Subject: 2.5-inch SAS hard drive for our database servers

Hello,

We build rack servers for databases that read small records at random. For the next range we need a 2.5-inch SAS hard drive, 2,000,000 a year. Please deliver it without its top cover. We fit our own cover, gasket and breather in our clean room, and will cut the cover to your screw pattern.

Each drive should hold at least 1.5 TB and reach random data in 8 ms on average, counting the seek and half a turn. It runs on 12 V and 5 V and may draw 8 W while seeking. Our fans blow about 1.5 m/s along its outside, towards the plug.

It goes into carriers made to SFF-8201, so the closed drive is at most 100.45 x 69.85 x 15.0 mm. Our cover and its screw heads take 1.0 mm of that height. The M3 holes lie 14.0 and 90.6 mm from the plug end: two in each side, 3.0 mm above the underside, and four in the bottom, 61.72 mm apart across the drive. The backplane takes an SFF-8482 plug, placed to SFF-8223, at 12 Gbit/s. Drives are swapped with the rack running. Without the cover, please stay below 200 g.

Drives get dropped on benches. Switched off, one must survive 300 g for 1 ms in any direction, and a turning knock of 25,000 rad/s² for 2 ms. Running, it must take 80 g for 1 ms. If power fails at any moment, the heads must bring themselves to safety and stay there.

We are aiming at 60 dollars a drive, without the cover.

Regards,
Server hardware purchasing

# The design

## What 14 mm of height can hold

The cover takes 1.0 of the 15.0 mm, so its seats may lie at most 14.0 above the feet. I put them at 13.8. From below come the board (0.7 to 1.5), the base floor, the disks (5.6 to 12.0) and the clamp (to 13.6).

A bought 65 mm disk holds 600 GB. In a 69.85 mm body it leaves 2.4 mm a side for air gap and wall. The plug body is 4.9 deep and the disk chamber starts 6.0 behind the plug face. That leaves the far end for the actuator.

| Choice | Taken | Weighed against it | Why that loses |
|---|---|---|---|
| Disks | three, 1.8 TB | two | 1.2 TB, below 1.5 |
| | | four in the same height | gaps of 1.07; a 0.8 arm leaves 0.13 a side, less than a head's 0.15 mount plate |
| Speed | 10,500 rpm, half a turn in 2.9 ms | 7,200 rpm | half a turn takes 4.2 ms; with a 3.8 ms seek that is 8.0, and 8.4 at 11.4 V with a warm coil |
| Head rest | ramp beside the disks | landing ring on the disk | six sliders wear and stick at every start |
| Base | die-cast aluminium | milled from solid | too much cutting for the price |
| | | die-cast zinc | 2.4 times as dense (see below) |
| Upper yoke | held by its magnets; a clip or screw must still be added, see the trade-offs | screwed all round | more screws and threads to pay for |

## Reaching a track

The pivot is 38.75 mm from the spindle and the heads are 30.7 mm from the pivot. A swing of 44° takes them from the ramp to radius 15.1. They leave the ramp after 14°, at radius 30.9.

A flat coil swings between two magnets, with 0.3 mm free above and below. I estimate 22.6 N·mm per ampere and 680 g·mm² for the head stack. At 12 V and 8 Ω that is 1.5 A, 34 N·mm and 50,000 rad/s². The data lie on the outer 23° of the 30° over the disks. An average seek is a third of that, 0.134 rad, so it takes 2√(0.134/50,000) = 3.3 ms, even with the slightly weaker force near the stops. Settling adds about 0.5.

Four arms, each 0.8 thick, carry six heads. The arms stand 0.6 clear of the disks. Each head hangs on a 0.05 mm spring foil that presses it down with about 25 mN. Two piezo elements beside a narrow web turn each foil for the fine corrections.

## Parking without power

The three 6 g disks store ½ × 1.04·10⁻⁵ × 1,100² = 6.3 J at full speed. The coasting motor can therefore drive the coil outwards, and no return spring is needed. Each lift tab climbs the ramp, crosses a land and drops 0.1 mm into a hollow.

A small magnet draws a steel pin in the coil fork towards the outer stop. The turning knock brings the stack to (2/π) × 25,000 × 0.002 = 32 rad/s, or 0.34 mJ. Leaving the park should take about 0.7 mJ.

## Carrying the spindle through 300 g

Motor, disks and clamp weigh 49 g, so the floor sees 0.049 × 300 × 9.81 = 144 N. Under the disks it is 2.2 mm thick. The 1.1 mm that serves elsewhere would be eight times as flexible. A recess 1.1 deep, with gently sloping sides, lets the lowest arm pass.

Sideways, disks and spacers weigh 22 g and push with 65 N. At a friction of 0.15, counted on one face only, the clamp needs 430 N, or 72 N from each of its six M1.6 screws.

In zinc, a base of only 21 g would gain the 30 g that remain below the limit. The floor under the disks alone is about 16 g in aluminium, and the walls come on top.

## Closing the magnet circuit

The lower yoke is screwed to the base. Its bent leg and two steel posts carry the upper yoke and return the flux. The magnets pull the upper yoke down with about 30 N, and spigots on the posts stop it from sliding or turning.

## Clean air inside, heat outside

Two separator plates calm the air between the disks. A side channel leads some of it through a filter. Foils close the pivot and yoke holes, and a foam gasket, squeezed from 2.0 to 1.35, seals the connector through the floor.

The board's parts face the base. The 1.5 W controller passes its heat through a 9 x 9 mm pad, 0.4 thick. At 3 W/mK that costs 1.5 × 0.0004 / (3 × 81·10⁻⁶) = 2.5 K. The driver for motor and coil has a second such pad.

## Making two million

| Pieces | Material | Process, and what it asks |
|---|---|---|
| Base | aluminium A380 | die-cast, shroud milled, e-coated, then seats milled and holes tapped; draft, 0.3 stock on seats |
| Comb | aluminium A380 | die-cast, faced, bored, slit; gaps that a saw reaches |
| Yokes | steel DC01, nickel-plated | stamped; lower bent and drilled, upper milled |
| Stop posts | steel C10C, nickel-plated | cold-headed; plain steps |
| Clamp, spacers | stainless 303 | turned; spacer faces ground |
| Mount plates, flex bracket, balance weight | stainless 304 | stamped |
| Load beams | stainless spring steel 301 | progressive die |
| Motor contacts | phosphor bronze, gilt | progressive die |
| Separators | PPS-GF40 | moulded round steel bushes |
| Ramp | acetal | moulded round a bush; grooves open to one side |
| Outer stop; inner stop sleeve | TPU; FKM rubber | moulded; cut from tube |
| Gasket; damper, seals, labels | foam; PET | die-cut |
| Board | FR4, six layers | etched, placed, reflowed |

Bought: motor, disks, pivot cartridge, coil, magnets, latch pin, flexures, sliders, piezos, preamplifier and flex circuit, feed-through, plug, chips, filter, thermal pads, bushes and screws.

## Putting it together

1. Bond the motor into the base. Stack disks, spacers and separators, screw down the separators, then clamp and balance the stack.
2. Slide the ramp over the disk edges and screw it down.
3. Fit the lower yoke with its posts and magnet.
4. Set in the finished head stack, its heads held apart by a tool, and swing it onto the ramp.
5. Fit gasket, flex bracket, upper yoke, outer stop and filter.
6. Stick on the seals and screw on the board.

## Against the brief

| Target | Verdict |
|---|---|
| 1.5 TB | met; the disks hold 1.8 TB, of which 1.5 is used, see the trade-offs |
| 8 ms access | to be tested; estimated 6.7, and 7.1 at 11.4 V with a warm coil; sustained access will probably miss it, see the trade-offs |
| 8 W from 12 V and 5 V | to be tested; planned 7 W, but motor, coil, controller and preamplifier all at their ratings would draw 8.4, so firmware holds the coil to 8 − 2.5 − 1.5 − 0.4 = 3.6 W on average, less what the board's other chips take |
| Cooling by 1.5 m/s outside | to be tested |
| Swap with the rack running | to be tested; the plug's ground and precharge contacts are longer and make first |
| Outline | met at nominal size, 100.45 x 69.85 x 13.8, or 14.8 with your cover; length and width have no margin, so their tolerances must lie inwards |
| M3 holes | met, at the given places: 14.0 and 90.6 from the plug end, the side ones 3.0 up, the bottom ones 61.72 apart |
| Screw pattern for your cover | six M2 threads, 4 deep: 32.0 either side of the middle at 5.9 and 56.5 from the plug end, and 30.0 either side at 97.9 |
| Plug | SFF-8482 at the SFF-8223 place, 4.8 beside the drive's middle and 3.5 above the feet, met; 12 Gbit/s to be tested |
| 200 g | to be weighed; estimated 170 g |
| 300 g off, 80 g running | to be tested, once the upper yoke is held down, see the trade-offs |
| Turning knock, parking on power loss | to be tested |
| 60 dollars | not costed; the cast base and comb serve it, and the clip or screw that the upper yoke still needs will add to it |

Trade-offs and open points:

- At 300 g the upper yoke and its magnet weigh about 32 N, as much as the magnets' pull. The yoke may lift for an instant. The spigots reach 1.2 mm into it, and it should seat again. That isn't good enough for a drive that must survive: a clip or screw has to hold it down, and isn't in the model yet.
- In the same shock the disk rims can touch the ramp, which is 0.15 away. That is outside the tracks, but chips or shed plastic could reach the heads. The ramp's slots must be widened, or the touch shown to be harmless, before release.
- Over all 30°, random seeks of 4.6 ms plus settling, without a pause, should heat the coil to about 110 °C. The drive is therefore formatted to 1.5 TB on its outer tracks, down to a radius of about 18.7: the swing over the data shrinks from 30° to 23°, and the coil's heat at equal seek times to (23/30)² = 0.59. An average seek in 4.6 ms then needs 4 × 0.134/0.0046² = 25,300 rad/s², or 0.76 A. In a warm coil of 10 Ω that is 0.76² × 10 × 4.6/8.0 = 3.3 W over an access of 8.0 ms. Firmware holds the coil to 3.6 W less what the board's other chips take, and they will probably take more than the 0.3 W between. Sustained access will then still be slower than 8 ms, and must be measured. This miss stays open: a lighter head stack, a stronger magnet circuit or thriftier chips must free the power that is lacking.
- The yoke screws have only 1.5 mm of thread in the base.
- Side and bottom M3 holes run into each other, so a carrier should use one set.
- The balance weight and the hub's centre come level with the cover seats, so the cover needs a raised field over the hub. Up to the 15.0 limit there is 1.2 mm for gap and sheet. Whether you can make it so is a question to you, not yet answered.
- The board's outline, connections and chips are settled: controller, driver for motor and coil, cache, flash and two supply modules. A working circuit is still missed. Its tracks and small parts must be worked out, laid out and tested with the controller bus before release, and the driver's heat measured. The model shows the chips without that circuit.

design.py (build123d, millimetres) builds the pieces and their assembly, and ends with product, the parts list, where each made piece names the folder of its shop programs. Its other words: bodies: what moves as one, the first standing still; joins: how the copies of a body hold; joints: a tree, each at 0 in the pose drawn; after: joints that move first; stops: copies that meet at the end of a range; cables: drawn only; order: each copy with the way it comes from, and how far; show: about six seconds of the product at work; bends: pressed aside as the other moves; part_of: the larger machine; limbs: a latch, tab or flap that bends as part of its piece; yearly: how many are made in a year; spec: the ratings, loads, sizes and flows of such a product; turn: leaves its place by turning; tools: tool points with their payload. Part 1 of 2:

FILE: design.py
"""The plug end is y = 0."""
from math import atan2, cos, degrees, radians, sin, tan

from build123d import *


# Outline and mounting holes to SFF-8201
WIDTH, LENGTH = 69.85, 100.45
MOUNT_YS, MOUNT_X, SIDE_Z, MOUNT_PAD = (-14, -90.6), 30.86, 3, 6.4
MOUNT_DEPTH, SIDE_DEPTH = 3.2, 4  # the screws' 2.5 and 3 of full thread, and the tap's lead
MOUNTS = [(side * MOUNT_X, y) for side in (-1, 1) for y in MOUNT_YS]

# Disk stack
SPINDLE = (0, -39)
DISK_D, DISK_BORE, DISK_T, DISK_PITCH = 65, 20, 0.8, 2.8
DISK_ZS = [5.6 + k * DISK_PITCH for k in range(3)]
STACK_TOP = DISK_ZS[-1] + DISK_T
SPACER_D, SPACER_BORE, SPACER_T = 23.6, 20.04, DISK_PITCH - DISK_T
MOTOR_BORE, MOTOR_SEAT_D, MOTOR_Z = 22, 25, 4.2
HUB_TOP, HUB_BOSS_D = STACK_TOP - 0.2, 8.96
CLAMP_D, CLAMP_BORE, CLAMP_T, CLAMP_SINK, CLAMP_SINK_D = 24, 9, 1.6, 0.6, 3.4
CLAMP_STEPS = [(CLAMP_D / 2, 0.6), (11.4, 1.1), (10.8, CLAMP_T)]  # radius and height of each ring
CLAMP_RELIEF_D, CLAMP_RELIEF = 20.8, 0.2  # only the rim bears on the disk
CLAMP_GROOVE_R, CLAMP_GROOVE_W, CLAMP_GROOVE = 9.9, 1, 0.3
CLAMP_CIRCLE_R, CLAMP_SCREWS, CLAMP_ANGLE = 7.5, 6, 35
WEIGHT_R, WEIGHT_SIZE = 5.5, (1.8, 1, 0.2)
SEPARATOR_T, SEPARATOR_RS, SEPARATOR_ARC, SEPARATOR_BOSS_D = 1, (23, 32.6), (28, 228), 4.3
SEPARATOR_SCREWS = [(36.1, 37.5), (36.1, 125.5), (35.3, 220.5)]  # radius and angle about the spindle
SEPARATOR_ZS = [z + (DISK_PITCH + DISK_T - SEPARATOR_T) / 2 for z in DISK_ZS[:-1]]
BUSH_D, BUSH_H = 2.6, DISK_PITCH  # moulded into separators and ramp, so that their screws clamp steel

# Actuator: x runs along the arms from the pivot
PIVOT, PARKED, LOADED, SWING = (-7.6, -77), 13.4, 14, 44  # the tabs are off the ramp after LOADED degrees of the swing
PIVOT_D, PIVOT_Z, PIVOT_SPIGOT_D, PIVOT_SPIGOT = 8, 3.4, 4, 0.8
PIVOT_FLANGE_D, PIVOT_FLANGE_T = 9.4, 0.4  # the comb seats on it, which sets the heads' height
ARM_T, SWAGE_X, SWAGE_D, COMB_BACK = 0.8, 20.7, 1.8, -4.9
ARM_ZS = [DISK_ZS[0] + (DISK_T - DISK_PITCH - ARM_T) / 2 + k * DISK_PITCH for k in range(len(DISK_ZS) + 1)]
COMB_Z, COMB_TOP = ARM_ZS[0], ARM_ZS[-1] + ARM_T
ARM = [(COMB_BACK, -7.2), (22.8, -1.9, 1.4), (22.8, 1.8, 1.4), (18.1, 2.3, 1), (16.8, 3.2, 1),
       (15.2, 3.1, 1), (4.7, 4.5), (-1.1, 5.8, 2), (-2.9, 7, 1), (COMB_BACK, 7.5, 0.5)]
ARM_HOLES = [((5.3, -2.2), 1.8), ((-2.9, -4.9), 2), ((16.5, 0), 2.3)]
SLIT_SAW_D, SLIT_PATH_R, SLIT_ANGLES = 63, 37, (19, 69)  # the gaps clear the disks over the whole swing
FORK_Z, FORK_T, FORK_HALF = 7, 1.9, 9.8
COIL_ROOT, COIL_CORNER, COIL_R, COIL_BAND = (-6.2, 4.3), (-17.6, 10.4), 20.5, 1.7  # its legs stay on their poles over the whole swing
LATCH_PIN, LATCH_PIN_SIZE, LATCH_HOLE, LATCH_GAP = (-16, -11.3), (1.5, 4), 1.55, 0.3  # runs outside the main magnets
LATCH_MAGNET, LATCH_MAGNET_SIZE = (-16.7, -10.6), (4, 1.5)  # 1 beyond the parked pin, poled like the magnet beside it: draws the fork onto the outer stop with 5 N mm
DAMPER, DAMPER_T = [(5.4, 3.7, 1.5), (8, -3.6, 1.5), (15, -2.4, 1.5), (15, 2.6, 1.5)], 0.1

# Suspension: x from the swage hole, z = 0 on the arm's face, the disk below
PLATE_T, BOSS_D, BOSS_H = 0.15, SWAGE_D - 0.04, 0.25  # the boss goes in with play, and is then swaged
PLATE = [(-2.1, -1.9, 0.8), (5, -2, 0.2), (5, 2, 0.2), (-2.1, 1.9, 0.8)]
PLATE_HOLE = (1.9, 0), 0.6
PIEZO_SIZE, PIEZOS = (1.5, 1), [(3.4, -1.15), (3.4, 1.15)]
PIEZO_GAP, PIEZO_LEDGE = 0.05, 0.15  # glue gap in the plate's notch; each end lies on the load beam
BEAM_T, BEAM_BEND_R, BEAM_SLOPE, BEAM_FREE, BEAM_DROP = 0.05, 0.3, 2, 8, 1.7  # the flying head is pressed with 25 mN
BEAM_ROOT, BEAM_HINGE, BEAM_JOGGLE, BEAM_TIP = 2.25, 5.6, (10.4, 10.9), 12.6
BEAM_HALF = [(BEAM_ROOT, 1.85), (6.2, 1.85), (10.2, 0.7), (10.2, 0.25), (BEAM_TIP, 0.25, 0.2)]
FORM_H, FORM_W, KEEL_X, KEEL_LENGTH = 0.06, 0.1, 11.8, 1.1
TAB_RISE, RAIL_W, RAIL_BEND, RAIL_LENGTH = 0.2, 0.3, 60, 3.8
RAIL_AT = [(a + b) / 2 for a, b in zip(*BEAM_HALF[1:3])]  # middle of the tapering edge
RAIL_ANGLE = degrees(atan2(BEAM_HALF[2][0] - BEAM_HALF[1][0], BEAM_HALF[1][1] - BEAM_HALF[2][1]))  # square to it
BEAM_WINDOW, BEAM_HOLES = (1.2, 3.1), [(7.9, 0.7), (8.9, 0.4)]
BEAM_PATH = [(BEAM_ROOT, BEAM_T / 2), (BEAM_HINGE, BEAM_T / 2),
             (BEAM_JOGGLE[0], BEAM_T / 2 - (BEAM_JOGGLE[0] - BEAM_HINGE) * tan(radians(BEAM_SLOPE))),
             (BEAM_JOGGLE[1], TAB_RISE + BEAM_T / 2), (BEAM_TIP, TAB_RISE + BEAM_T / 2)]
SLIDER_X, SLIDER_SIZE = 10, (1.25, 0.7, 0.23)
FLEXURE_T, FLEXURE_SET = 0.02, BEAM_SLOPE + BEAM_DROP  # x from the dimple; its tongue is set so that the flying slider lies level
FLEXURE = [(-3, 0.9), (-1.7, 1), (0.75, 1, 0.25), (0.75, 0.3), (1.35, 0.3, 0.1)]  # root, outrigger, limiter nose
FLEXURE_WINDOW = [(-1.7, 0.85), (0.55, 0.85, 0.1), (0.55, 0.4), (-0.65, 0.4, 0.1)]  # round the tongue
FLEXURE_PATH = [(x, z - FLEXURE_T / 2) for x, z in [(-3, 0), (-1.7, 0), *[(x, x * tan(radians(FLEXURE_SET)) - FORM_H) for x in (-0.8, 1.4)]]]
TRACE_ENDS = [(x, y + dy, z) for x, y, z in [(SLIDER_X - 0.6, 0, -0.4), *[(*c, -0.2) for c in PIEZOS]] for dy in (-0.3, 0.3)]
TAB_LIFT = (DISK_PITCH - DISK_T - ARM_T) / 2 + TAB_RISE - FORM_H

# Ramp: x from the pivot through its screw; profiles are y and the height over the disk's face
RAMP_ANGLE, RAMP_SCREW_R, RAMP_EAR_D, RAMP_DISK_GAP = 16.5, 36.9, 4.2, 0.15
RAMP_RS, RAMP_YS = (32.3, 33.6, 34.8), (-6, 6)  # finger tips, groove floors, back; the two ends
RAMP_HIGH = TAB_LIFT + 0.1  # a detent: the tabs park in a hollow behind the high land, which carries the sliders over the disks' edges
RAMP_SLOPES = [(RAMP_YS[0], 0.1), (-3.4, TAB_LIFT), (0.5, TAB_LIFT), (1, RAMP_HIGH), (4.2, RAMP_HIGH), (RAMP_YS[1], 0.4)]
LIMITER_R, LIMITER = 31.6, [(-4.6, -0.1), (-3.2, 0.25), (2.6, 0.25), (3.4, -0.1)]  # fins between the flexures' noses keep parked sliders apart
RAMP_Z, RAMP_TOP = DISK_ZS[0] - 0.9, STACK_TOP + 0.9
RAMP_SEAT_Z = RAMP_TOP - BUSH_H
RAMP_EAR = [(33.6, RAMP_YS[0]), (36.7, RAMP_YS[0], 1.4), (36, -2), (36, 5, 0.8), (34.2, RAMP_YS[1]), (33, RAMP_YS[1])]

# Voice coil motor
YOKE_T, UPPER_YOKE_Z = 2, 11
LOWER_YOKE_T, LOWER_YOKE_Z, YOKE_BEND_R = 2.5, 2.4, 1.25  # the narrower plate is the thicker, so that both stay under 1.8 T
LOWER_YOKE_TOP = LOWER_YOKE_Z + LOWER_YOKE_T
MAGNET_T, MAGNET_RS, MAGNET_ARC = 1.8, (11.2, 18.4), 106  # as wide as the coil's legs are long under the upper yoke
YOKE_SCREWS, YOKE_REST = [(-29.7, -67.2), (-23.7, -95.7)], (-8, -94.5)
LEG_ROOT, LEG_ANGLE, LEG_EDGES = 19.9, 210, (-2.9, 3.4)  # from the pivot
KEY_POST, KEY_DEPTH = (-29.6, -72.4), 1.4  # a second post, in a blind hole, keeps the upper yoke from swivelling
UPPER_YOKE = [(-31.4, -70.3, 1), (-31.4, -82, 1), (-25.2, -92.8, 1), (-20.6, -92.7, 2.2), (-19.8, -98, 1.5),
              (-0.9, -98, 1), (-0.9, -87.4, 1), (-4.6, -87.4, 1), (-5.6, -88, 1), (-9, -88, 3), (-12.3, -85.3, 3),
              (-13.1, -80.4, 3), (-17.3, -77.3, 2), (-17.3, -69.3, 1), (-19.3, -69.3, 0.5), (-19.3, -66, 1.5),
              (-25.5, -66, 1.5), (-26.3, -70.3, 1)]
YOKE_PILOT, YOKE_PILOT_D = (-28.2, -76.2), 2.4
DIMPLES, DIMPLE_D, DIMPLE_H = [(-27.4, -82.6), (-17.2, -95.4)], 2, 0.4
YOKE_STEP, YOKE_STEP_LINE, YOKE_RECESS_D = 0.4, [(-6.9, -87), (-10.3, -99)], 7  # milled, not coined
YOKE_BEVELS = [(*UPPER_YOKE[1:3], 0.6), (*UPPER_YOKE[5:7], 0.9)]  # an edge's two ends, and how far under the top face
STOP_D, STOP_HEAD_D, STOP_HEAD_H, STOP_BORE, STOP_SEAT_Z = 3.2, 5.2, 1, 1.4, 5.6
STOP_BARB = 0.3
POST_D, SPIGOT_D, SLEEVE_D, SLEEVE_BORE, SLEEVE_H = 3, 2, 4, 2.7, 5
FILTER_AT, FILTER_SIZE, FILTER_RIM, FILTER_RIM_T = (-29.2, -13.9), (12, 7, 1.5), 0.7, 0.4

# Flex circuit
BRACKET_Z, BRACKET_T, FLEX_T = 9.2, 0.8, 0.15
BRACKET = [(0.9, -98.3, 0.5), (7, -98.3, 1), (8, -96.3, 1), (23.8, -96.3, 1), (26.2, -93.5, 1), (26.2, -90, 1.5),
           (29, -88, 1), (29, -80.4, 1.5), (25.3, -80.4, 1), (24.3, -81.8, 1), (7, -81.8, 1), (4.6, -84.3, 0.6),
           (4.6, -85.6, 0.6), (0.9, -88.8, 0.6)]
BRACKET_SCREWS = [(5.2, -95.8), (26.6, -82.8)]
FLEX = [(0.9, -96), (2.6, -94.6), (4, -93.4), (18, -93.4, 0.6), (18, -81.8), (8.6, -81.8), (0.9, -89.5)]
LOOP_ZS = [7 + k * 0.45 for k in range(7)]
FEED_AT, FEED_SIZE, FEED_FLANGE, GASKET_T, GASKET_SQUEEZE = (17.8, -89.5), (11, 4), (15, 10), 2, 0.65

# Board and SFF-8482 plug, placed to SFF-8223
BOARD_Z, BOARD_T = 0.7, 0.8  # its screws' heads stay 0.3 above the feet
BOARD_TOP = BOARD_Z + BOARD_T
BOARD = [(32.6, -0.3, 0.8), (26.1, -0.3, 0.8), (26.1, -4.4, 1), (-26.1, -4.4, 1), (-26.1, -0.3, 0.8), (-32.6, -0.3, 0.8),
         (-32.6, -10.2, 0.8), (-27.1, -10.2, 3.6), (-27.1, -17.8, 3.6), (-32.6, -17.8, 0.8), (-32.6, -61.3, 1),
         (-27.4, -61.3, 1), (-24.9, -64.4, 1), (-20.8, -67.4, 1), (5, -67.4, 3.5), (5, -96.6, 1), (27.1, -96.6, 1),
         (27.1, -86.9, 3), (32.6, -86.9, 0.8), (32.6, -17.8, 0.8), (27.1, -17.8, 3.6), (27.1, -10.2, 3.6), (32.6, -10.2, 0.8)]
BOARD_SCREWS = [(-30.3, -2.6), (30.3, -2.6), (-29.7, -58.8), (-17.3, -41), (7.9, -91.2), (28, -84.5)]
BOARD_PINS, BOARD_PIN_D = [(25.2, -94.8), (-25.9, -60.6)], 1.6  # cast on the base; they register the feed-through's lands
PLUG_HALF, PLUG_PEGS, PEG_D, LUG_W, LUG_H = 27.8, [(23.8, -6.3), (-14.2, -6.3)], 1.2, 2.6, 1
HOLD_DOWNS, HOLD_DOWN_SIZE, HOLD_DOWN_SLOT = [(side * 27.3, -2.4) for side in (-1, 1)], (0.4, 1.6), (0.7, 2.2)  # soldered through the board
BOARD_HOLES = [*zip(BOARD_PINS, (BOARD_PIN_D, BOARD_PIN_D + 0.2)), *zip(PLUG_PEGS, (PEG_D + 0.1, PEG_D + 0.3)), ((28.7, -6.6), 1.6)]
TONGUE_X, TONGUE_Z, TONGUE_W, TONGUE_T, PLUG_BACK, TAIL = 4.8, 3.5, 33.4, 1.23, -4.9, 1.8
SIGNAL_XS = [-11.08 + k * 1.27 for k in range(7)]
POWER_XS = [2.89 + k * 1.27 for k in range(15)]
PORT_XS = [-2.69 + k * 0.8 for k in range(7)]
HEADER_XS = [-24.3 + k * 2 for k in range(4)]
CONTROLLER_AT, CONTROLLER_SIZE, CHIP_H = (21.5, -49), 11, 0.9
DRIVER_AT, DRIVER_SIZE = (-21.5, -27), 9
CACHE_AT, CACHE_SIZE = (21.5, -34), 10
FLASH_AT, FLASH_SIZE = (12, -56), 4
SUPPLIES, SUPPLY_SIZE, SUPPLY_H = [(12, -50), (12, -45)], 3, 1  # stay 0.3 below the base
PAD_SIZE = 9
CONTACTS, CONTACT_W, CONTACT_T, CONTACT_BEND_R = [(-9 + k * 2, -53.5) for k in range(4)], 1.4, 0.2, 0.4
CONTACT_FOOT, CONTACT_FREE = 4, 2.5  # presses with 0.35 N
CONTACT_PATH = [(-CONTACT_FOOT / 2, CONTACT_T / 2), (CONTACT_FOOT / 2, CONTACT_T / 2), (7.7, 1.1), (8.5, 1.1)]
SEAL_T, PIVOT_SEAL_D, SMALL_SEAL_D, LABEL_SIZE, SMALL_LABEL_SIZE = 0.1, 12.5, 3.6, (8, 5), (4, 7)

# Base: levels, and outlines as right halves where both sides are alike
BELLY_Z, WELL_Z, ROOF_Z, FLOOR_Z, PARTING_Z, LEDGE_Z, RIM_Z, SEAT_Z = 0.35, 1.7, 2.8, 3.9, 6, 11, 13, 13.8  # cover and screw heads add 1 to the seats
DISK_FLOOR_Z = DISK_ZS[0] - 0.6  # the floor under the disks carries the spindle through a shock
DRAFT_OUT, DRAFT_IN, CAST_R, STOCK, SHROUD_R, WALL_X = 1.5, 3, 0.5, 0.3, 33, 34.65
LOWER_WALL = [(WALL_X, -LENGTH, 3), (WALL_X, 0, 2), (28, 0, 1), (28, PLUG_BACK - 0.1, 0.5)]
UPPER_WALL = [(WALL_X, -LENGTH, 3), (WALL_X, 0, 2), (29.8, 0, 2), (29.8, -3.4, 0.5)]
RIM = [(34.15, -100.05, 2.8), (34.15, -3.8, 2.8)]
COVER_SEATS = [[(30, -4), (30, -7.8, 2.2), (33.9, -7.8), (33.9, -4, 2.7)],
               [(30.1, -54.6, 1.8), (30.1, -58.4, 1.8), (33.9, -58.4), (33.9, -54.6)],
               [(28, -96, 2.4), (28, -99.85), (33.9, -99.85, 2.8), (33.9, -96)]]
COVER_HOLES = [(side * x, y) for side in (-1, 1) for x, y in [(32, -5.9), (32, -56.5), (30, -97.9)]]
BAY = [(-27.4, -54), (-32.7, -64, 2), (-32.7, -89.5, 2), (-25.8, -98.8, 2), (25.5, -98.8, 4), (32.4, -91, 4),
       (32.4, -64, 3), (27.4, -54)]
CHANNEL = [(-2, -6), (-24, -6, 4), (-28, -10), (-30.6, -10), (-32.7, -15, 4), (-32.7, -33, 1), (-20, -33)]
FIN = [(-28, -25.5), (-20, -15), (-22.4, -12.2, 0.6), (-27.6, -17.6, 1), (-31.5, -17.6, 0.6), (-31.5, -21.5, 1), (-30.6, -24.6, 0.8)]
NICHE = [(26.5, -24), (32.6, -17.4, 2.5), (26.4, -10, 2.5), (20.3, -15)]
DECK = [(-33.5, -52), (-33.5, -64.2), (-26.8, -64.2, 1), (-24.2, -70.8, 1), (-16.6, -70.8, 1), (-16.5, -77, 1),
        (-11.8, -79.8, 2), (-11.5, -84.8, 3), (-8.5, -86.8, 3), (0, -87.4, 1), (0, -99.5), (32, -99.5), (33.5, -96), (33.5, -52)]
ARM_RECESS = [(-17, -75, 4), (8.5, -41, 4), (24, -55, 15), (30, -69, 4), (20, -78, 4)]  # in the floor under the disks, for the lowest arm and the ramp
RECESS_DRAFT = 70  # its sides run out gently, and leave no notch at the motor's seat
PEDESTAL = [(-33.5, -54), (-33.5, -64.1), (-24.6, -64.1, 2), (-24.6, -54)]  # under a separator screw
RAMP_BOSS, RAMP_POST = [(34.9, -2.4, 2), (43, -2.4), (43, 6), (34.9, 6, 1)], [(36, 2.5, 0.3), (37.3, 2.5, 0.3), (37.3, 5.3, 0.3), (36, 5.3, 0.3)]
FLOOR_STEPS = [([(14.6, -75.1), (27, -75.1), (27, -83), (14.6, -83)], 0.2), ([(23, -66), (23, -75.6, 0.5), (29.6, -75.6, 2.5), (29.6, -66)], 0.4)]
BRACKET_PAD, BRACKET_PAD_D = (27.6, -79.3), 3
BOARD_ROOM = [(-37, 2), (-37, -9), (-32.9, -9, 0.8), (-32.9, -61.8, 0.8), (-27.7, -61.8, 1), (-25.3, -64.8, 1),
              (-21, -67.9, 1), (4.5, -67.9, 3), (4.5, -103), (37, -103), (37, -95.5), (32.9, -95.5, 0.8),
              (32.9, -9, 0.8), (37, -9), (37, 2)]
CORNER_NOTCH = [(-37, -95.5), (-37, -103), (-29, -103), (-29, -95.5, 0.8)]
CORNER_CORE = [(15, -6.4, 0.6), (21, -10.4, 1), (24, -8.8, 1), (28, -8.8, 1), (28, -6.4, 1)]
CLEAR = {1.6: 1.8, 2: 2.2}  # clearance holes


def polar(r, angle, centre=(0, 0)):
    return centre[0] + r * cos(radians(angle)), centre[1] + r * sin(radians(angle))


def swung(x, y, angle=PARKED):
    """Where a point lies that is given about the pivot, with x turned to this angle."""
    return polar(y, angle + 90, polar(x, angle, PIVOT))


def both_sides(half):
    return half + [(-x, *rest) for x, *rest in reversed(half)]


def both_edges(half):
    return half + [(x, -y, *rest) for x, y, *rest in reversed(half)]


def rounded(corners):
    """A face from corners (x, y) or (x, y, radius)."""
    with BuildSketch() as sketch:
        Polygon(*[c[:2] for c in corners], align=None)
        for x, y, radius in (c for c in corners if len(c) == 3):
            fillet(sketch.vertices().sort_by_distance((x, y, 0))[0], radius)
    face = sketch.face()
    return face if face.normal_at().Z > 0 else -face


def disc(centre, d):
    return Face(Wire.make_circle(d / 2, Plane((*centre, 0))))


def oblong(centre, size, r):
    return [(centre[0] + i * size[0] / 2, centre[1] + j * size[1] / 2, r) for i, j in ((-1, -1), (1, -1), (1, 1), (-1, 1))]


def prism(face, z0, z1, angle=0, end_r=0):
    """The face drawn from level z0 to z1, narrowing by the draft angle, its far end rounded by end_r."""
    with BuildPart() as body:
        extrude(face, abs(z1 - z0))
        if angle:
            draft(body.faces().filter_by(Axis.Z, reverse=True), Plane.XY, angle)
        if end_r:
            fillet(body.edges().group_by(Axis.Z)[-1], end_r)
    return Pos(Z=z0) * (body.part if z1 > z0 else body.part.mirror(Plane.XY))

def sector(radii, start, end):
    with BuildSketch() as sketch:
        with BuildLine():
            arcs = [CenterArc((0, 0), r, start, end - start) for r in radii]
            Line(arcs[0] @ 0, arcs[1] @ 0)
            Line(arcs[0] @ 1, arcs[1] @ 1)
        make_face()
    return sketch.face()


def bent_strip(path, t, bend_r, width):
    """Strip along a middle line of (x, z) corners."""
    with BuildPart() as strip:
        with BuildSketch(Plane.XZ):
            with BuildLine():
                FilletPolyline(*path, radius=bend_r + t / 2)
            trace(line_width=t)
        extrude(amount=width / 2, both=True)
    return strip.part


def cut_sheet(face, t, holes=()):
    """A flat piece with round holes (centre, d)."""
    with BuildPart() as sheet:
        extrude(face, t)
        for centre, d in holes:
            with Locations(centre):
                Hole(d / 2)
    return sheet.part


def disk_fingers(profile, length):
    """A bar of this profile (y, height over the disk's face) round each disk's plane, along x."""
    with BuildPart() as bars:
        with BuildSketch(Plane.YZ):
            with Locations(*[(0, z + DISK_T / 2) for z in DISK_ZS]):
                add(rounded(both_edges([(y, DISK_T / 2 + lift) for y, lift in profile])))
        extrude(amount=length)
    return bars.part


def piezo_notches(play):
    """Notches round the piezos, open to the sides: the web between them is the hinge that they turn the beam on."""
    return [oblong((x, 1.5 * y), (PIEZO_SIZE[0] + 2 * play, PIEZO_SIZE[1] + abs(y) + 2 * PIEZO_GAP), 0.05) for x, y in PIEZOS]

OUTER_STOP = swung(-12.5, FORK_HALF + STOP_D / 2)
INNER_STOP = swung(-11.6, -FORK_HALF - SLEEVE_D / 2, PARKED + SWING)
RAMP_SCREW = swung(RAMP_SCREW_R, 0, RAMP_ANGLE)
SEPARATOR_SEATS = [polar(r, angle, SPINDLE) for r, angle in SEPARATOR_SCREWS]
CLAMP_HOLES = [polar(CLAMP_CIRCLE_R, k * 180 / CLAMP_SCREWS) for k in range(2 * CLAMP_SCREWS)]  # screw, balance, screw...
COMB_SIDE = Location(Plane(ARM[0], x_dir=Vector(ARM[1][:2]) - Vector(ARM[0]), z_dir=(0, 0, 1))) * Pos(0, STOCK)
FORK = both_edges([(COMB_BACK + 0.4, 6.5), (-11, FORK_HALF), (-13.4, FORK_HALF), (-16.8, 11.8, 0.5), COIL_CORNER, (*COIL_ROOT, 1.5)])
FORK[8:9] = [(-17.4, -12.7, 1.3), (-14.8, -12.7, 1)]  # lug for the latch pin
RAIL_PATH = [(-0.1, 0), (0.2, 0), polar(RAIL_W, RAIL_BEND, (0.2, 0))]
LEG_X = LEG_ROOT + YOKE_BEND_R + LOWER_YOKE_T / 2
LEG_PATH = [(LEG_ROOT - 1, LOWER_YOKE_T / 2), (LEG_X, LOWER_YOKE_T / 2), (LEG_X, UPPER_YOKE_Z - LOWER_YOKE_Z)]
LOWER_YOKE = [(-31.8, -65, 1.5), (-31.8, -78, 2), swung(LEG_ROOT, LEG_EDGES[0] - LOWER_YOKE_T, LEG_ANGLE),
              swung(LEG_ROOT, LEG_EDGES[1] + LOWER_YOKE_T, LEG_ANGLE), (*swung(25.4, LEG_EDGES[1] + LOWER_YOKE_T, LEG_ANGLE), 1),
              (-24.8, -98, 1), (-0.9, -98, 1), (-0.9, -88.2, 1), (-9, -87.7, 3), (-12.5, -85.3, 3), (-12.7, -80.3, 3),
              (-17.4, -77.6, 2), (-17.5, -71.6, 1), (-24.9, -71.6, 1), (-27.4, -65, 1)]
POSTS = [INNER_STOP, KEY_POST]
ON_BEAM = Pos(BEAM_HINGE) * Rot(Y=BEAM_SLOPE) * Pos(SLIDER_X - BEAM_HINGE)  # the beam's underside at the dimple

# Machined in the base: seats (centres, level, cutter) and tapped holes (centres, level, thread, depth)
SPOT_FACES = [(SEPARATOR_SEATS, SEPARATOR_ZS[0], 4), ([*YOKE_SCREWS, YOKE_REST], LOWER_YOKE_Z, 4),
              ([*BRACKET_SCREWS, BRACKET_PAD], BRACKET_Z, 4), ([RAMP_SCREW], RAMP_SEAT_Z, 4), ([swung(36.7, 3.9, RAMP_ANGLE)], RAMP_TOP, 4), ([PIVOT], PIVOT_Z, 8)]
TOP_THREADS = [(COVER_HOLES, SEAT_Z, 2, 4), (BRACKET_SCREWS, BRACKET_Z, 2, 3.8), ([RAMP_SCREW], RAMP_SEAT_Z, 1.6, 3.8),
               (SEPARATOR_SEATS, SEPARATOR_ZS[0], 1.6, 3)]
BOARD_THREAD_DEPTH, PIVOT_SINK_D, PIVOT_SINK_Z, STOP_HOLE_DEPTH = 2.25, 5, 1.1, 2
PITCH = {1.6: 0.35, 2: 0.4, 3: 0.5}


def make_casting():
    """The base as it leaves the die, with stock on its seats."""
    with BuildPart() as casting:
        add(prism(rounded(both_sides(LOWER_WALL)), PARTING_Z, BELLY_Z, DRAFT_OUT))
        add(prism(rounded(both_sides(UPPER_WALL)), PARTING_Z, LEDGE_Z, DRAFT_OUT))
        add(prism(rounded(both_sides(RIM)), LEDGE_Z, RIM_Z, DRAFT_OUT))
        for seat in COVER_SEATS:
            for corners in (seat, [(-x, *rest) for x, *rest in seat]):
                add(prism(rounded(corners), RIM_Z, SEAT_Z + STOCK, DRAFT_OUT))

        # Underside: room for the board, with its bosses and the four mounting bosses
        for corners in (BOARD_ROOM, CORNER_NOTCH):
            add(prism(rounded(corners), BELLY_Z, ROOF_Z, DRAFT_IN, CAST_R), mode=Mode.SUBTRACT)
        add(prism(rounded(CORNER_CORE), ROOF_Z, LEDGE_Z - 1, DRAFT_IN), mode=Mode.SUBTRACT)
        add([prism(disc(centre, 4), ROOF_Z, BOARD_TOP - STOCK, DRAFT_IN) for centre in BOARD_SCREWS])
        add([prism(disc(centre, BOARD_PIN_D), ROOF_Z, BOARD_Z, DRAFT_IN) for centre in BOARD_PINS])
        add([prism(disc(centre, 3.2), ROOF_Z, ROOF_Z - 0.8, DRAFT_IN) for centre in SEPARATOR_SEATS])  # keep the blind holes shut
        add([prism(mount_boss(*centre), PARTING_Z, -STOCK, DRAFT_OUT) for centre in MOUNTS])
        add([make_room(), make_windows()], mode=Mode.SUBTRACT)
    return casting.part


def mount_boss(x, y):
    side, half = x / MOUNT_X, MOUNT_PAD / 2
    inner, outer = x - side * half, side * (WIDTH / 2 + 1.5 * STOCK)
    return rounded([(inner, y - half, 3), (outer, y - half), (outer, y + half), (inner, y + half, 3)])


def make_room():
    """The hollow of the casting: bay, filter channel, separator niche and shroud, less the bosses that stand in it."""
    def hollow(face, floor, r=CAST_R):
        return prism(face, RIM_Z, floor, DRAFT_IN, r)

    def boss(face, z0, z1):
        return prism(face, z0, z1, DRAFT_IN)

    with BuildPart() as room:
        add([hollow(rounded(BAY), WELL_Z), hollow(rounded(CHANNEL), PARTING_Z, 0), hollow(rounded(NICHE), PARTING_Z, 0)])
        add([boss(rounded(DECK), WELL_Z, FLOOR_Z), boss(rounded(FIN), PARTING_Z, RIM_Z - 0.5),
             boss(rounded(PEDESTAL), FLOOR_Z, PARTING_Z), boss(disc(SPINDLE, DISK_D), FLOOR_Z, DISK_FLOOR_Z)], mode=Mode.SUBTRACT)
        add([hollow(disc(SPINDLE, 2 * SHROUD_R - 0.4), DISK_FLOOR_Z), prism(disc(PIVOT, PIVOT_FLANGE_D + 1.4), FLOOR_Z, PIVOT_Z - STOCK, DRAFT_IN)])
        add(prism(rounded(ARM_RECESS), DISK_FLOOR_Z, FLOOR_Z, RECESS_DRAFT))
        add(prism(disc(SPINDLE, MOTOR_SEAT_D + 1 - 2 * STOCK), DISK_FLOOR_Z, MOTOR_Z + STOCK, DRAFT_IN))
        add(hollow(rounded(oblong(FILTER_AT, (FILTER_SIZE[2] + 0.3, FILTER_SIZE[0] + 0.7), 0.5)), PARTING_Z, 0))
        with BuildPart(mode=Mode.SUBTRACT):
            add([boss(mount_boss(*centre), WELL_Z, PARTING_Z - 0.4) for centre in MOUNTS])
            add([boss(disc(centre, 3.8), FLOOR_Z, DISK_ZS[0] - 0.35) for centre in BOARD_SCREWS])
            add(boss(disc(SPINDLE, MOTOR_SEAT_D), FLOOR_Z, MOTOR_Z + STOCK))
            add(boss(disc(PIVOT, 7), PIVOT_Z - STOCK, PIVOT_Z + STOCK))
            add([boss(rounded(corners), FLOOR_Z, FLOOR_Z + height) for corners, height in FLOOR_STEPS])
            add(boss(disc(BRACKET_PAD, BRACKET_PAD_D), FLOOR_Z, BRACKET_Z + STOCK))
            add(boss(disc(OUTER_STOP, 3.8), FLOOR_Z, STOP_SEAT_Z))
            add([boss(disc(centre, 3.9), WELL_Z, LOWER_YOKE_Z + STOCK) for centre in (*YOKE_SCREWS, YOKE_REST)])
            add([boss(disc(centre, 3.9), PARTING_Z, SEPARATOR_ZS[0] + STOCK) for centre in SEPARATOR_SEATS])
            for (x, y), (dx, dy) in zip(BRACKET_SCREWS, [(0, -2), (3, 0)]):  # each on a rib to the wall
                add(boss(rounded(oblong((x + dx, y + dy), (4.8 + 2 * abs(dx), 4.8 + 2 * abs(dy)), 2.2)), FLOOR_Z, BRACKET_Z - 1))
                add(boss(disc((x, y), 3.9), BRACKET_Z - 1, BRACKET_Z + STOCK))
            with Locations(Pos(*PIVOT) * Rot(Z=RAMP_ANGLE)):
                add(boss(rounded(RAMP_BOSS), FLOOR_Z, RAMP_SEAT_Z - 0.5))
                add(boss(disc((RAMP_SCREW_R, 0), 3.2), RAMP_SEAT_Z - 0.5, RAMP_SEAT_Z + STOCK))
                add(boss(rounded(RAMP_POST), RAMP_SEAT_Z - 0.5, RAMP_TOP + STOCK))
    return room.part


def make_windows():
    """The two cored openings in the floor: motor and feed-through."""
    with BuildPart() as windows:
        add(prism(disc(SPINDLE, MOTOR_BORE - 2 * STOCK), MOTOR_Z + STOCK, ROOF_Z, DRAFT_IN))
        add(prism(rounded(oblong(FEED_AT, [s + 0.4 for s in FEED_SIZE], 0.8)), FLOOR_Z, ROOF_Z, DRAFT_IN))
    return windows.part


def tapped(d, depth):
    """A blind tapped hole down from z = 0, with the run-out of its core drill."""
    core, drilled = (d - PITCH[d]) / 2, depth + 1.5 * PITCH[d]
    with BuildPart() as hole:
        with BuildSketch(Plane.XZ):
            Polygon((0, 0), (0, -drilled - core * tan(radians(20))), (core, -drilled), (core, -depth), (d / 2, -depth), (d / 2, 0), align=None)
        revolve(axis=Axis.Z)
    return hole.part


def make_base():
    with BuildPart() as base:
        add(make_casting())
        with Locations((0, -LENGTH / 2, SEAT_Z / 2)):
            Box(WIDTH, LENGTH + 2, SEAT_Z, mode=Mode.INTERSECT)  # side pads, feet and cover seats
        with BuildPart(mode=Mode.SUBTRACT):
            add(prism(disc(SPINDLE, 2 * SHROUD_R) - disc(SPINDLE, 2 * SHROUD_R - 8), DISK_FLOOR_Z, SEAT_Z))
            add(prism(disc(SPINDLE, MOTOR_SEAT_D + 1), MOTOR_Z, SEAT_Z))
            add(prism(disc(SPINDLE, MOTOR_BORE), ROOF_Z, MOTOR_Z))
            for centres, z, d in SPOT_FACES:
                add([prism(disc(centre, d), z, SEAT_Z) for centre in centres])
            add([prism(disc(centre, 4), 0, BOARD_TOP) for centre in BOARD_SCREWS])
            add(prism(disc(PIVOT, PIVOT_SPIGOT_D), PIVOT_Z, PIVOT_Z - PIVOT_SPIGOT - 0.2))
            add(prism(disc(PIVOT, CLEAR[2]), 0, PIVOT_Z))
            add(prism(disc(PIVOT, PIVOT_SINK_D), 0, PIVOT_SINK_Z))
            add(prism(disc(OUTER_STOP, SPIGOT_D), STOP_SEAT_Z, STOP_SEAT_Z - STOP_HOLE_DEPTH))
            add([prism(disc(centre, 2), 0, LOWER_YOKE_Z) for centre in YOKE_SCREWS])
            for centres, z, d, depth in TOP_THREADS:
                add([Pos(*centre, z) * tapped(d, depth) for centre in centres])
            add([Pos(*centre, BOARD_TOP) * Rot(X=180) * tapped(1.6, BOARD_THREAD_DEPTH) for centre in BOARD_SCREWS])
            for x, y in MOUNTS:  # M3 to SFF-8201
                add(Pos(x, y) * Rot(X=180) * tapped(3, MOUNT_DEPTH))
                add(Pos(x / MOUNT_X * WIDTH / 2, y, SIDE_Z) * Rot(Y=x / MOUNT_X * 90) * tapped(3, SIDE_DEPTH))
    return base.part


def make_motor():
    with BuildPart() as stator:
        add(prism(disc((0, 0), MOTOR_BORE - 0.04), ROOF_Z, MOTOR_Z))
        add(prism(disc((0, 0), MOTOR_SEAT_D - 1), MOTOR_Z, MOTOR_Z + 0.4))
        add(prism(disc((0, 0), 11), MOTOR_Z, HUB_TOP - 1.5))
    return stator.part


def make_hub():
    with BuildPart() as hub:
        add(prism(disc((0, 0), SPACER_D), MOTOR_Z + 0.5, DISK_ZS[0]))
        add(prism(disc((0, 0), DISK_BORE - 0.04), DISK_ZS[0], HUB_TOP))
        add(prism(disc((0, 0), HUB_BOSS_D), HUB_TOP, STACK_TOP + CLAMP_T))
        chamfer(hub.edges().sort_by(Axis.Z)[-1], 0.2)
        add(prism(disc((0, 0), 3), HUB_TOP, STACK_TOP + CLAMP_T + 0.2))
        add(prism(disc((0, 0), 11.06), MOTOR_Z, HUB_TOP - 1.5), mode=Mode.SUBTRACT)
        with Locations((0, 0, STACK_TOP + CLAMP_T + 0.2)):
            CounterSinkHole(0.8, 1.05, 2.5)
        with Locations(*[(*centre, HUB_TOP) for centre in CLAMP_HOLES[::2]]):
            Hole(0.8, 3.8)
    return hub.part


def make_disk():
    with BuildPart() as disk:
        add(cut_sheet(disc((0, 0), DISK_D), DISK_T, [((0, 0), DISK_BORE)]))
        chamfer(disk.edges().filter_by(GeomType.CIRCLE), 0.1)
    return disk.part


def make_spacer():
    return cut_sheet(disc((0, 0), SPACER_D), SPACER_T, [((0, 0), SPACER_BORE)])


def make_clamp():
    with BuildPart() as clamp:
        for r, height in CLAMP_STEPS:
            add(prism(disc((0, 0), 2 * r), 0, height))
        add(prism(disc((0, 0), CLAMP_RELIEF_D), 0, CLAMP_RELIEF), mode=Mode.SUBTRACT)
        with BuildSketch(Plane.XY.offset(CLAMP_T)):
            Circle(CLAMP_GROOVE_R + CLAMP_GROOVE_W / 2)
            Circle(CLAMP_GROOVE_R - CLAMP_GROOVE_W / 2, mode=Mode.SUBTRACT)
        extrude(amount=-CLAMP_GROOVE, mode=Mode.SUBTRACT)
        Hole(CLAMP_BORE / 2)
        with Locations(*CLAMP_HOLES):
            Hole(CLEAR[1.6] / 2)
        with Locations(*[(*centre, CLAMP_T) for centre in CLAMP_HOLES[::2]]):
            Hole(CLAMP_SINK_D / 2, CLAMP_SINK)
    return clamp.part


def make_separator():
    with BuildPart() as separator:
        extrude(sector(SEPARATOR_RS, *SEPARATOR_ARC), SEPARATOR_T, dir=(0, 0, 1))
        for r, angle in SEPARATOR_SCREWS:
            with BuildSketch():
                with Locations(polar(r - 2, angle)):
                    Rectangle(4, SEPARATOR_BOSS_D - 0.6, rotation=angle)
            extrude(amount=SEPARATOR_T)
            add(prism(disc(polar(r, angle), SEPARATOR_BOSS_D), 0, BUSH_H))
            with Locations(polar(r, angle)):
                Hole(BUSH_D / 2)
    return separator.part


def make_bush():
    return cut_sheet(disc((0, 0), BUSH_D), BUSH_H, [((0, 0), CLEAR[1.6])])


def make_comb_core():
    return prism(disc((0, 0), PIVOT_D - 2 * STOCK), COMB_TOP + STOCK, COMB_Z - STOCK, 1)


def make_comb_casting():
    """The comb as it leaves the die, parted under the fork."""
    with BuildPart() as casting:
        add([prism(rounded(ARM), FORK_Z, z, DRAFT_OUT) for z in (COMB_Z - STOCK, COMB_TOP + STOCK)])
        add(prism(rounded(FORK), FORK_Z, FORK_Z + FORK_T))
        add(make_comb_core(), mode=Mode.SUBTRACT)
    return casting.part


def make_comb():
    with BuildPart() as comb:
        add(make_comb_casting())
        add(prism(disc((0, 0), 60), COMB_Z, COMB_TOP), mode=Mode.INTERSECT)
        with Locations(COMB_SIDE):  # seat of the preamplifier
            add(block((0, 30), (-2, 0), (FORK_Z - 0.1, COMB_TOP)), mode=Mode.SUBTRACT)
        with BuildSketch() as slit:
            with BuildLine(mode=Mode.PRIVATE):
                path = CenterArc((0, 0), SLIT_PATH_R, SLIT_ANGLES[0], SLIT_ANGLES[1] - SLIT_ANGLES[0])
            SlotArc(path, SLIT_SAW_D)
        for z in ARM_ZS[:-1]:
            add(prism(slit.face(), z + ARM_T, z + DISK_PITCH), mode=Mode.SUBTRACT)
        for centre, d in [((0, 0), PIVOT_D), ((SWAGE_X, 0), SWAGE_D), (LATCH_PIN, LATCH_HOLE), *ARM_HOLES]:
            with Locations(centre):
                Hole(d / 2)
    return comb.part

def make_pivot_shaft():
    with BuildPart() as shaft:
        add(prism(disc((0, 0), PIVOT_SPIGOT_D - 0.03), PIVOT_Z - PIVOT_SPIGOT, COMB_TOP + 0.3))
        for z in (PIVOT_Z, COMB_TOP - 0.3):
            add(prism(disc((0, 0), 5.4), z, z + 0.4))
        with Locations((0, 0, COMB_TOP + 0.3)):
            CounterSinkHole(1, 1.25, 3)
            Box(6, 0.5, 0.4, rotation=(0, 0, 45), mode=Mode.SUBTRACT)
        add(prism(disc((0, 0), 2), 0, PIVOT_Z + 3.5), mode=Mode.SUBTRACT)
    return shaft.part


def make_pivot_sleeve():
    with BuildPart() as sleeve:
        add(prism(disc((0, 0), PIVOT_D - 0.03), COMB_Z, COMB_TOP))
        chamfer(sleeve.edges().sort_by(Axis.Z)[-1], 0.15)
        add(prism(disc((0, 0), PIVOT_FLANGE_D), COMB_Z - PIVOT_FLANGE_T, COMB_Z))
        Hole(PIVOT_SPIGOT_D / 2)
        add(prism(disc((0, 0), 6.8), COMB_TOP - 0.3, COMB_TOP), mode=Mode.SUBTRACT)
    return sleeve.part

def make_coil():
    with BuildPart() as coil:
        with BuildSketch():
            add(rounded(both_edges([(*COIL_ROOT, 1.5), (*COIL_CORNER, 2.6), (-COIL_R, 3.5, 6)])))
            add(rounded(both_edges([(COIL_ROOT[0] - COIL_BAND, 3.3, 1), (-16.8, 8.1, 1), (COIL_BAND - COIL_R, 3.2, 3)])), mode=Mode.SUBTRACT)
        extrude(amount=FORK_T)
    return coil.part


def make_mount_plate():
    with BuildPart() as plate:
        add(Pos(Z=-PLATE_T) * cut_sheet(rounded(PLATE), PLATE_T, [PLATE_HOLE]))
        add(prism(disc((0, 0), BOSS_D), 0, BOSS_H))
        Hole((BOSS_D - PLATE_T) / 2)
        add([prism(rounded(notch), -PLATE_T, 0) for notch in piezo_notches(PIEZO_GAP)], mode=Mode.SUBTRACT)
    return plate.part


def make_load_beam():
    with BuildPart() as beam:
        add(bent_strip(BEAM_PATH, BEAM_T, BEAM_BEND_R, 4))
        add(prism(rounded(both_edges(BEAM_HALF)), -1, 1), mode=Mode.INTERSECT)
        for side in (-1, 1):  # rails stiffen the beam, so that it bends at its window only
            with Locations(Pos(BEAM_HINGE, 0, BEAM_T / 2) * Rot(Y=BEAM_SLOPE) * Pos(RAIL_AT[0] - BEAM_HINGE, side * RAIL_AT[1]) * Rot(Z=side * RAIL_ANGLE)):
                add(bent_strip(RAIL_PATH, BEAM_T, BEAM_BEND_R, RAIL_LENGTH))
        for opening in (oblong((BEAM_HINGE, 0), BEAM_WINDOW, 0.1), *piezo_notches(-PIEZO_LEDGE)):
            add(prism(rounded(opening), -1, 1), mode=Mode.SUBTRACT)
        foot = FORM_W + 2 * FORM_H
        keel = rounded(oblong((0, 0), (KEEL_LENGTH + 2 * FORM_H, foot), foot / 2 - 0.01))
        for place, face in ((ON_BEAM, disc((0, 0), foot)), (Pos(KEEL_X, 0, TAB_RISE), keel)):  # the slider rocks on the dimple; only the keel touches the ramp
            form = prism(face, 0, -FORM_H, 45)
            add(place * form)
            add(place * Pos(Z=BEAM_T) * (form + prism(face, 0, BEAM_T)), mode=Mode.SUBTRACT)
        for x, d in BEAM_HOLES:
            with Locations((x, 0, 1)):
                Hole(d / 2, 2)
    return beam.part


def make_flexure():
    """The gimbal: two thin outriggers hold a tongue against the dimple, free to pitch and roll."""
    with BuildPart() as flexure:
        add(bent_strip(FLEXURE_PATH, FLEXURE_T, BEAM_BEND_R, 3))
        add(prism(rounded(both_edges(FLEXURE)), -1, 1), mode=Mode.INTERSECT)
        add(prism(rounded(both_edges(FLEXURE_WINDOW)), -1, 1), mode=Mode.SUBTRACT)
    return flexure.part


def disk_slots():
    """The room that the disks' edges need, in the ramp's frame."""
    spindle = (Vector(SPINDLE) - Vector(PIVOT)).rotate(Axis.Z, -RAMP_ANGLE)
    return [prism(disc((spindle.X, spindle.Y), DISK_D + 0.5), z - RAMP_DISK_GAP, z + DISK_T + RAMP_DISK_GAP) for z in DISK_ZS]


def make_ramp():
    tips, floor, back = RAMP_RS
    with BuildPart() as ramp:
        for profile, inner in ((RAMP_SLOPES, tips), (LIMITER, LIMITER_R)):
            add(disk_fingers(profile, back) & prism(disc((0, 0), 2 * floor) - disc((0, 0), 2 * inner), RAMP_Z, RAMP_TOP))
        with BuildPart():  # back wall and screw ear
            with BuildSketch() as wall:
                add(rounded([(30, RAMP_YS[0]), (40, RAMP_YS[0]), (40, RAMP_YS[1]), (30, RAMP_YS[1])]))
                Circle(back, mode=Mode.INTERSECT)
            add(prism(wall.face(), RAMP_SEAT_Z, RAMP_Z, 0.6))
            add([prism(face, RAMP_SEAT_Z, RAMP_TOP) for face in (wall.face(), rounded(RAMP_EAR), disc((RAMP_SCREW_R, 0), RAMP_EAR_D))])
            add(prism(disc((0, 0), 2 * floor), RAMP_Z, RAMP_TOP), mode=Mode.SUBTRACT)
        with Locations((RAMP_SCREW_R, 0)):
            Hole(BUSH_D / 2)
        add(disk_slots(), mode=Mode.SUBTRACT)
    return ramp.part


def make_lower_yoke():
    with BuildPart() as yoke:
        add(cut_sheet(rounded(LOWER_YOKE), LOWER_YOKE_T, [*[(c, SPIGOT_D) for c in POSTS], *[(c, CLEAR[2]) for c in YOKE_SCREWS]]))
        with Locations(Pos(*swung(0, sum(LEG_EDGES) / 2, LEG_ANGLE)) * Rot(Z=LEG_ANGLE)):
            add(bent_strip(LEG_PATH, LOWER_YOKE_T, YOKE_BEND_R, LEG_EDGES[1] - LEG_EDGES[0]))
    return yoke.part


def make_upper_yoke():
    with BuildPart() as yoke:
        add(cut_sheet(rounded(UPPER_YOKE), YOKE_T, [(YOKE_PILOT, YOKE_PILOT_D), (INNER_STOP, SPIGOT_D + 0.1), (OUTER_STOP, STOP_D)]))
        for centre in DIMPLES:  # half-shears
            add(prism(disc(centre, DIMPLE_D), 0, -DIMPLE_H))
            add(prism(disc(centre, DIMPLE_D), YOKE_T, YOKE_T - DIMPLE_H), mode=Mode.SUBTRACT)
        step = rounded([*YOKE_STEP_LINE, (0, YOKE_STEP_LINE[1][1]), (0, YOKE_STEP_LINE[0][1])])
        for face in (step, disc(OUTER_STOP, YOKE_RECESS_D)):
            add(prism(face, YOKE_T, YOKE_T - YOKE_STEP), mode=Mode.SUBTRACT)
        add(prism(disc(KEY_POST, SPIGOT_D + 0.1), 0, KEY_DEPTH), mode=Mode.SUBTRACT)
        for *ends, depth in YOKE_BEVELS:
            start, end = (Vector(*corner[:2], YOKE_T) for corner in ends)
            with Locations(Plane((start + end) / 2, x_dir=end - start)):
                Box(16, depth * 2**0.5, depth * 2**0.5, rotation=(45, 0, 0), mode=Mode.SUBTRACT)
    return yoke.part


def make_magnet():
    with BuildPart() as magnet:
        extrude(sector(MAGNET_RS, -MAGNET_ARC / 2, MAGNET_ARC / 2), MAGNET_T, dir=(0, 0, 1))
        fillet(magnet.edges().filter_by(Axis.Z), 1)
        with Locations(Rot(Z=-180 - SWING / 2) * Pos(*LATCH_MAGNET)):  # notch for the latch magnet
            Hole(LATCH_MAGNET_SIZE[0] / 2 + LATCH_GAP)
    return magnet.part


def make_outer_stop():
    head = UPPER_YOKE_Z + YOKE_T - YOKE_STEP
    with BuildPart() as stop:
        add(prism(disc((0, 0), STOP_HEAD_D), head, head + STOP_HEAD_H))
        with Locations((STOP_HEAD_D - 0.4, 0, head)):
            Box(STOP_HEAD_D, STOP_HEAD_D, 4, mode=Mode.SUBTRACT)
        add(prism(disc((0, 0), STOP_D + 0.06), head, UPPER_YOKE_Z))  # tight in the yoke
        add(prism(disc((0, 0), STOP_D + 0.06), UPPER_YOKE_Z, STOP_SEAT_Z, 0.6))
        add(prism(disc((0, 0), STOP_D + 2 * STOP_BARB), UPPER_YOKE_Z, UPPER_YOKE_Z - 1, 15))  # snaps out under it
        add(prism(disc((0, 0), SPIGOT_D - 0.05), STOP_SEAT_Z, STOP_SEAT_Z - STOP_HOLE_DEPTH + 0.4))
        add(prism(disc((0, 0), STOP_BORE), head + STOP_HEAD_H, FORK_Z + FORK_T, 1), mode=Mode.SUBTRACT)
    return stop.part


POST_STEPS = [(SPIGOT_D + 0.02, LOWER_YOKE_Z + 0.1, LOWER_YOKE_TOP), (POST_D, LOWER_YOKE_TOP, UPPER_YOKE_Z),
              (SPIGOT_D, UPPER_YOKE_Z, UPPER_YOKE_Z + 1.2)]  # diameter, from, to


def make_stop_post():
    with BuildPart() as post:
        for d, z0, z1 in POST_STEPS:
            add(prism(disc((0, 0), d), z0, z1))
    return post.part


def make_stop_sleeve():
    return cut_sheet(disc((0, 0), SLEEVE_D), SLEEVE_H, [((0, 0), SLEEVE_BORE)])


def make_bracket():
    return cut_sheet(rounded(BRACKET), BRACKET_T, [(centre, CLEAR[2]) for centre in BRACKET_SCREWS])


def make_flex():
    """Lies on the bracket, folds round its edge to the feed-through, and hangs down to the moving loop."""
    top, under = BRACKET_Z + BRACKET_T, BRACKET_Z - FLEX_T
    with BuildPart() as flex:
        add(prism(rounded(FLEX), top, top + FLEX_T))
        with BuildSketch(Plane.YZ.offset(10)):
            with Locations((-86.3, BRACKET_Z + BRACKET_T / 2)):
                SlotOverall(12.6, BRACKET_T + 2 * FLEX_T)
                SlotOverall(12.6 - 2 * FLEX_T, BRACKET_T, mode=Mode.SUBTRACT)
            with Locations((-93, BRACKET_Z)):
                Rectangle(4, 4, mode=Mode.SUBTRACT)
        extrude(amount=8)
        add(prism(rounded(oblong(FEED_AT, [s + 2 for s in FEED_SIZE], 0.5)), under, BRACKET_Z))
        with Locations((FLEX[0][0], FLEX[0][1], top + FLEX_T)):
            Box(FLEX_T, FLEX[-1][1] - FLEX[0][1], 5, align=(Align.MAX, Align.MIN, Align.MAX))
        with Locations((6.7, -85.2, top), (6.7, -86.3, top), (7.8, -85.2, top), (7.8, -86.3, top), (5.4, -87.2, top), (16.6, -87.7, top)):
            Box(0.6, 0.8, 0.55, align=(Align.CENTER, Align.CENTER, Align.MIN))
    return flex.part


def make_feed_through():
    flange = FLOOR_Z + GASKET_T - GASKET_SQUEEZE
    with BuildPart() as connector:
        add(prism(rounded(oblong((0, 0), FEED_SIZE, 0.8)), BOARD_TOP, BRACKET_Z - FLEX_T))
        add(prism(rounded(oblong((0, 0), FEED_FLANGE, 3)), flange, flange + 1.5))
    return connector.part


def make_gasket():
    with BuildPart() as gasket:
        with BuildSketch():
            RectangleRounded(*FEED_FLANGE, 3)
            RectangleRounded(*FEED_SIZE, 0.8, mode=Mode.SUBTRACT)
        extrude(amount=GASKET_T)
    return gasket.part


def make_board():
    with BuildPart() as board:
        add(cut_sheet(rounded(BOARD), BOARD_T, [*[(centre, CLEAR[1.6]) for centre in BOARD_SCREWS], *BOARD_HOLES]))
        with BuildSketch():
            with Locations(*HOLD_DOWNS):
                SlotOverall(*HOLD_DOWN_SLOT[::-1], rotation=90)
        extrude(amount=BOARD_T, mode=Mode.SUBTRACT)
    return board.part


def block(xs, ys, zs):
    return prism(rounded([(xs[0], ys[0]), (xs[1], ys[0]), (xs[1], ys[1]), (xs[0], ys[1])]), *zs)


def make_plug():
    """SFF-8482 plug with the service header beside it. Its ends lie on the board's screwed ears, and two pegs stand in the board."""
    low, high, mouth = TONGUE_Z - TONGUE_T / 2, TONGUE_Z + TONGUE_T / 2, (PLUG_BACK + 0.6, 0)
    with BuildPart() as plug:
        add(block((-PLUG_HALF, PLUG_HALF), (PLUG_BACK, 0), (BOARD_TOP, PARTING_Z - 0.2)))
        for x, y in PLUG_PEGS:
            add(block((x - LUG_W / 2, x + LUG_W / 2), (y - PEG_D, PLUG_BACK), (BOARD_TOP, BOARD_TOP + LUG_H)))
            add(prism(disc((x, y), PEG_D), BOARD_Z, BOARD_TOP))
        with BuildSketch(Plane.XZ):  # roof
            Polygon((-26.4, 5), (24.8, 5), (24.8, 6.5), (23.6, 7.6), (-15.4, 7.6), (-17.6, 6.5), (-26.4, 6.5), align=None)
        extrude(amount=3.3)
        with BuildPart(mode=Mode.SUBTRACT):
            add(block((TONGUE_X - 18.6, TONGUE_X + 18.6), mouth, (BOARD_TOP, 5.3)))
            add(block((TONGUE_X - 20.6, TONGUE_X + 20.6), mouth, (TONGUE_Z - 1.2, TONGUE_Z + 1.2)))  # guide slots
            add(block((HEADER_XS[0] - 1.3, HEADER_XS[-1] + 1.3), mouth, (BOARD_TOP, 5)))
        add(block((TONGUE_X - TONGUE_W / 2, TONGUE_X + TONGUE_W / 2), (PLUG_BACK, -0.3), (low, high)))
        chamfer(plug.faces().sort_by_distance((TONGUE_X, 0, TONGUE_Z))[0].edges(), 0.3)
        add(block((PORT_XS[0], PORT_XS[-1]), (PLUG_BACK, -0.6), (low - 1.1, low)))  # key between signal and power
        add(block((PORT_XS[0] + 0.6, PORT_XS[-1] - 0.6), (-3, 0), (low - 1.1, low - 0.6)), mode=Mode.SUBTRACT)
    return plug.part
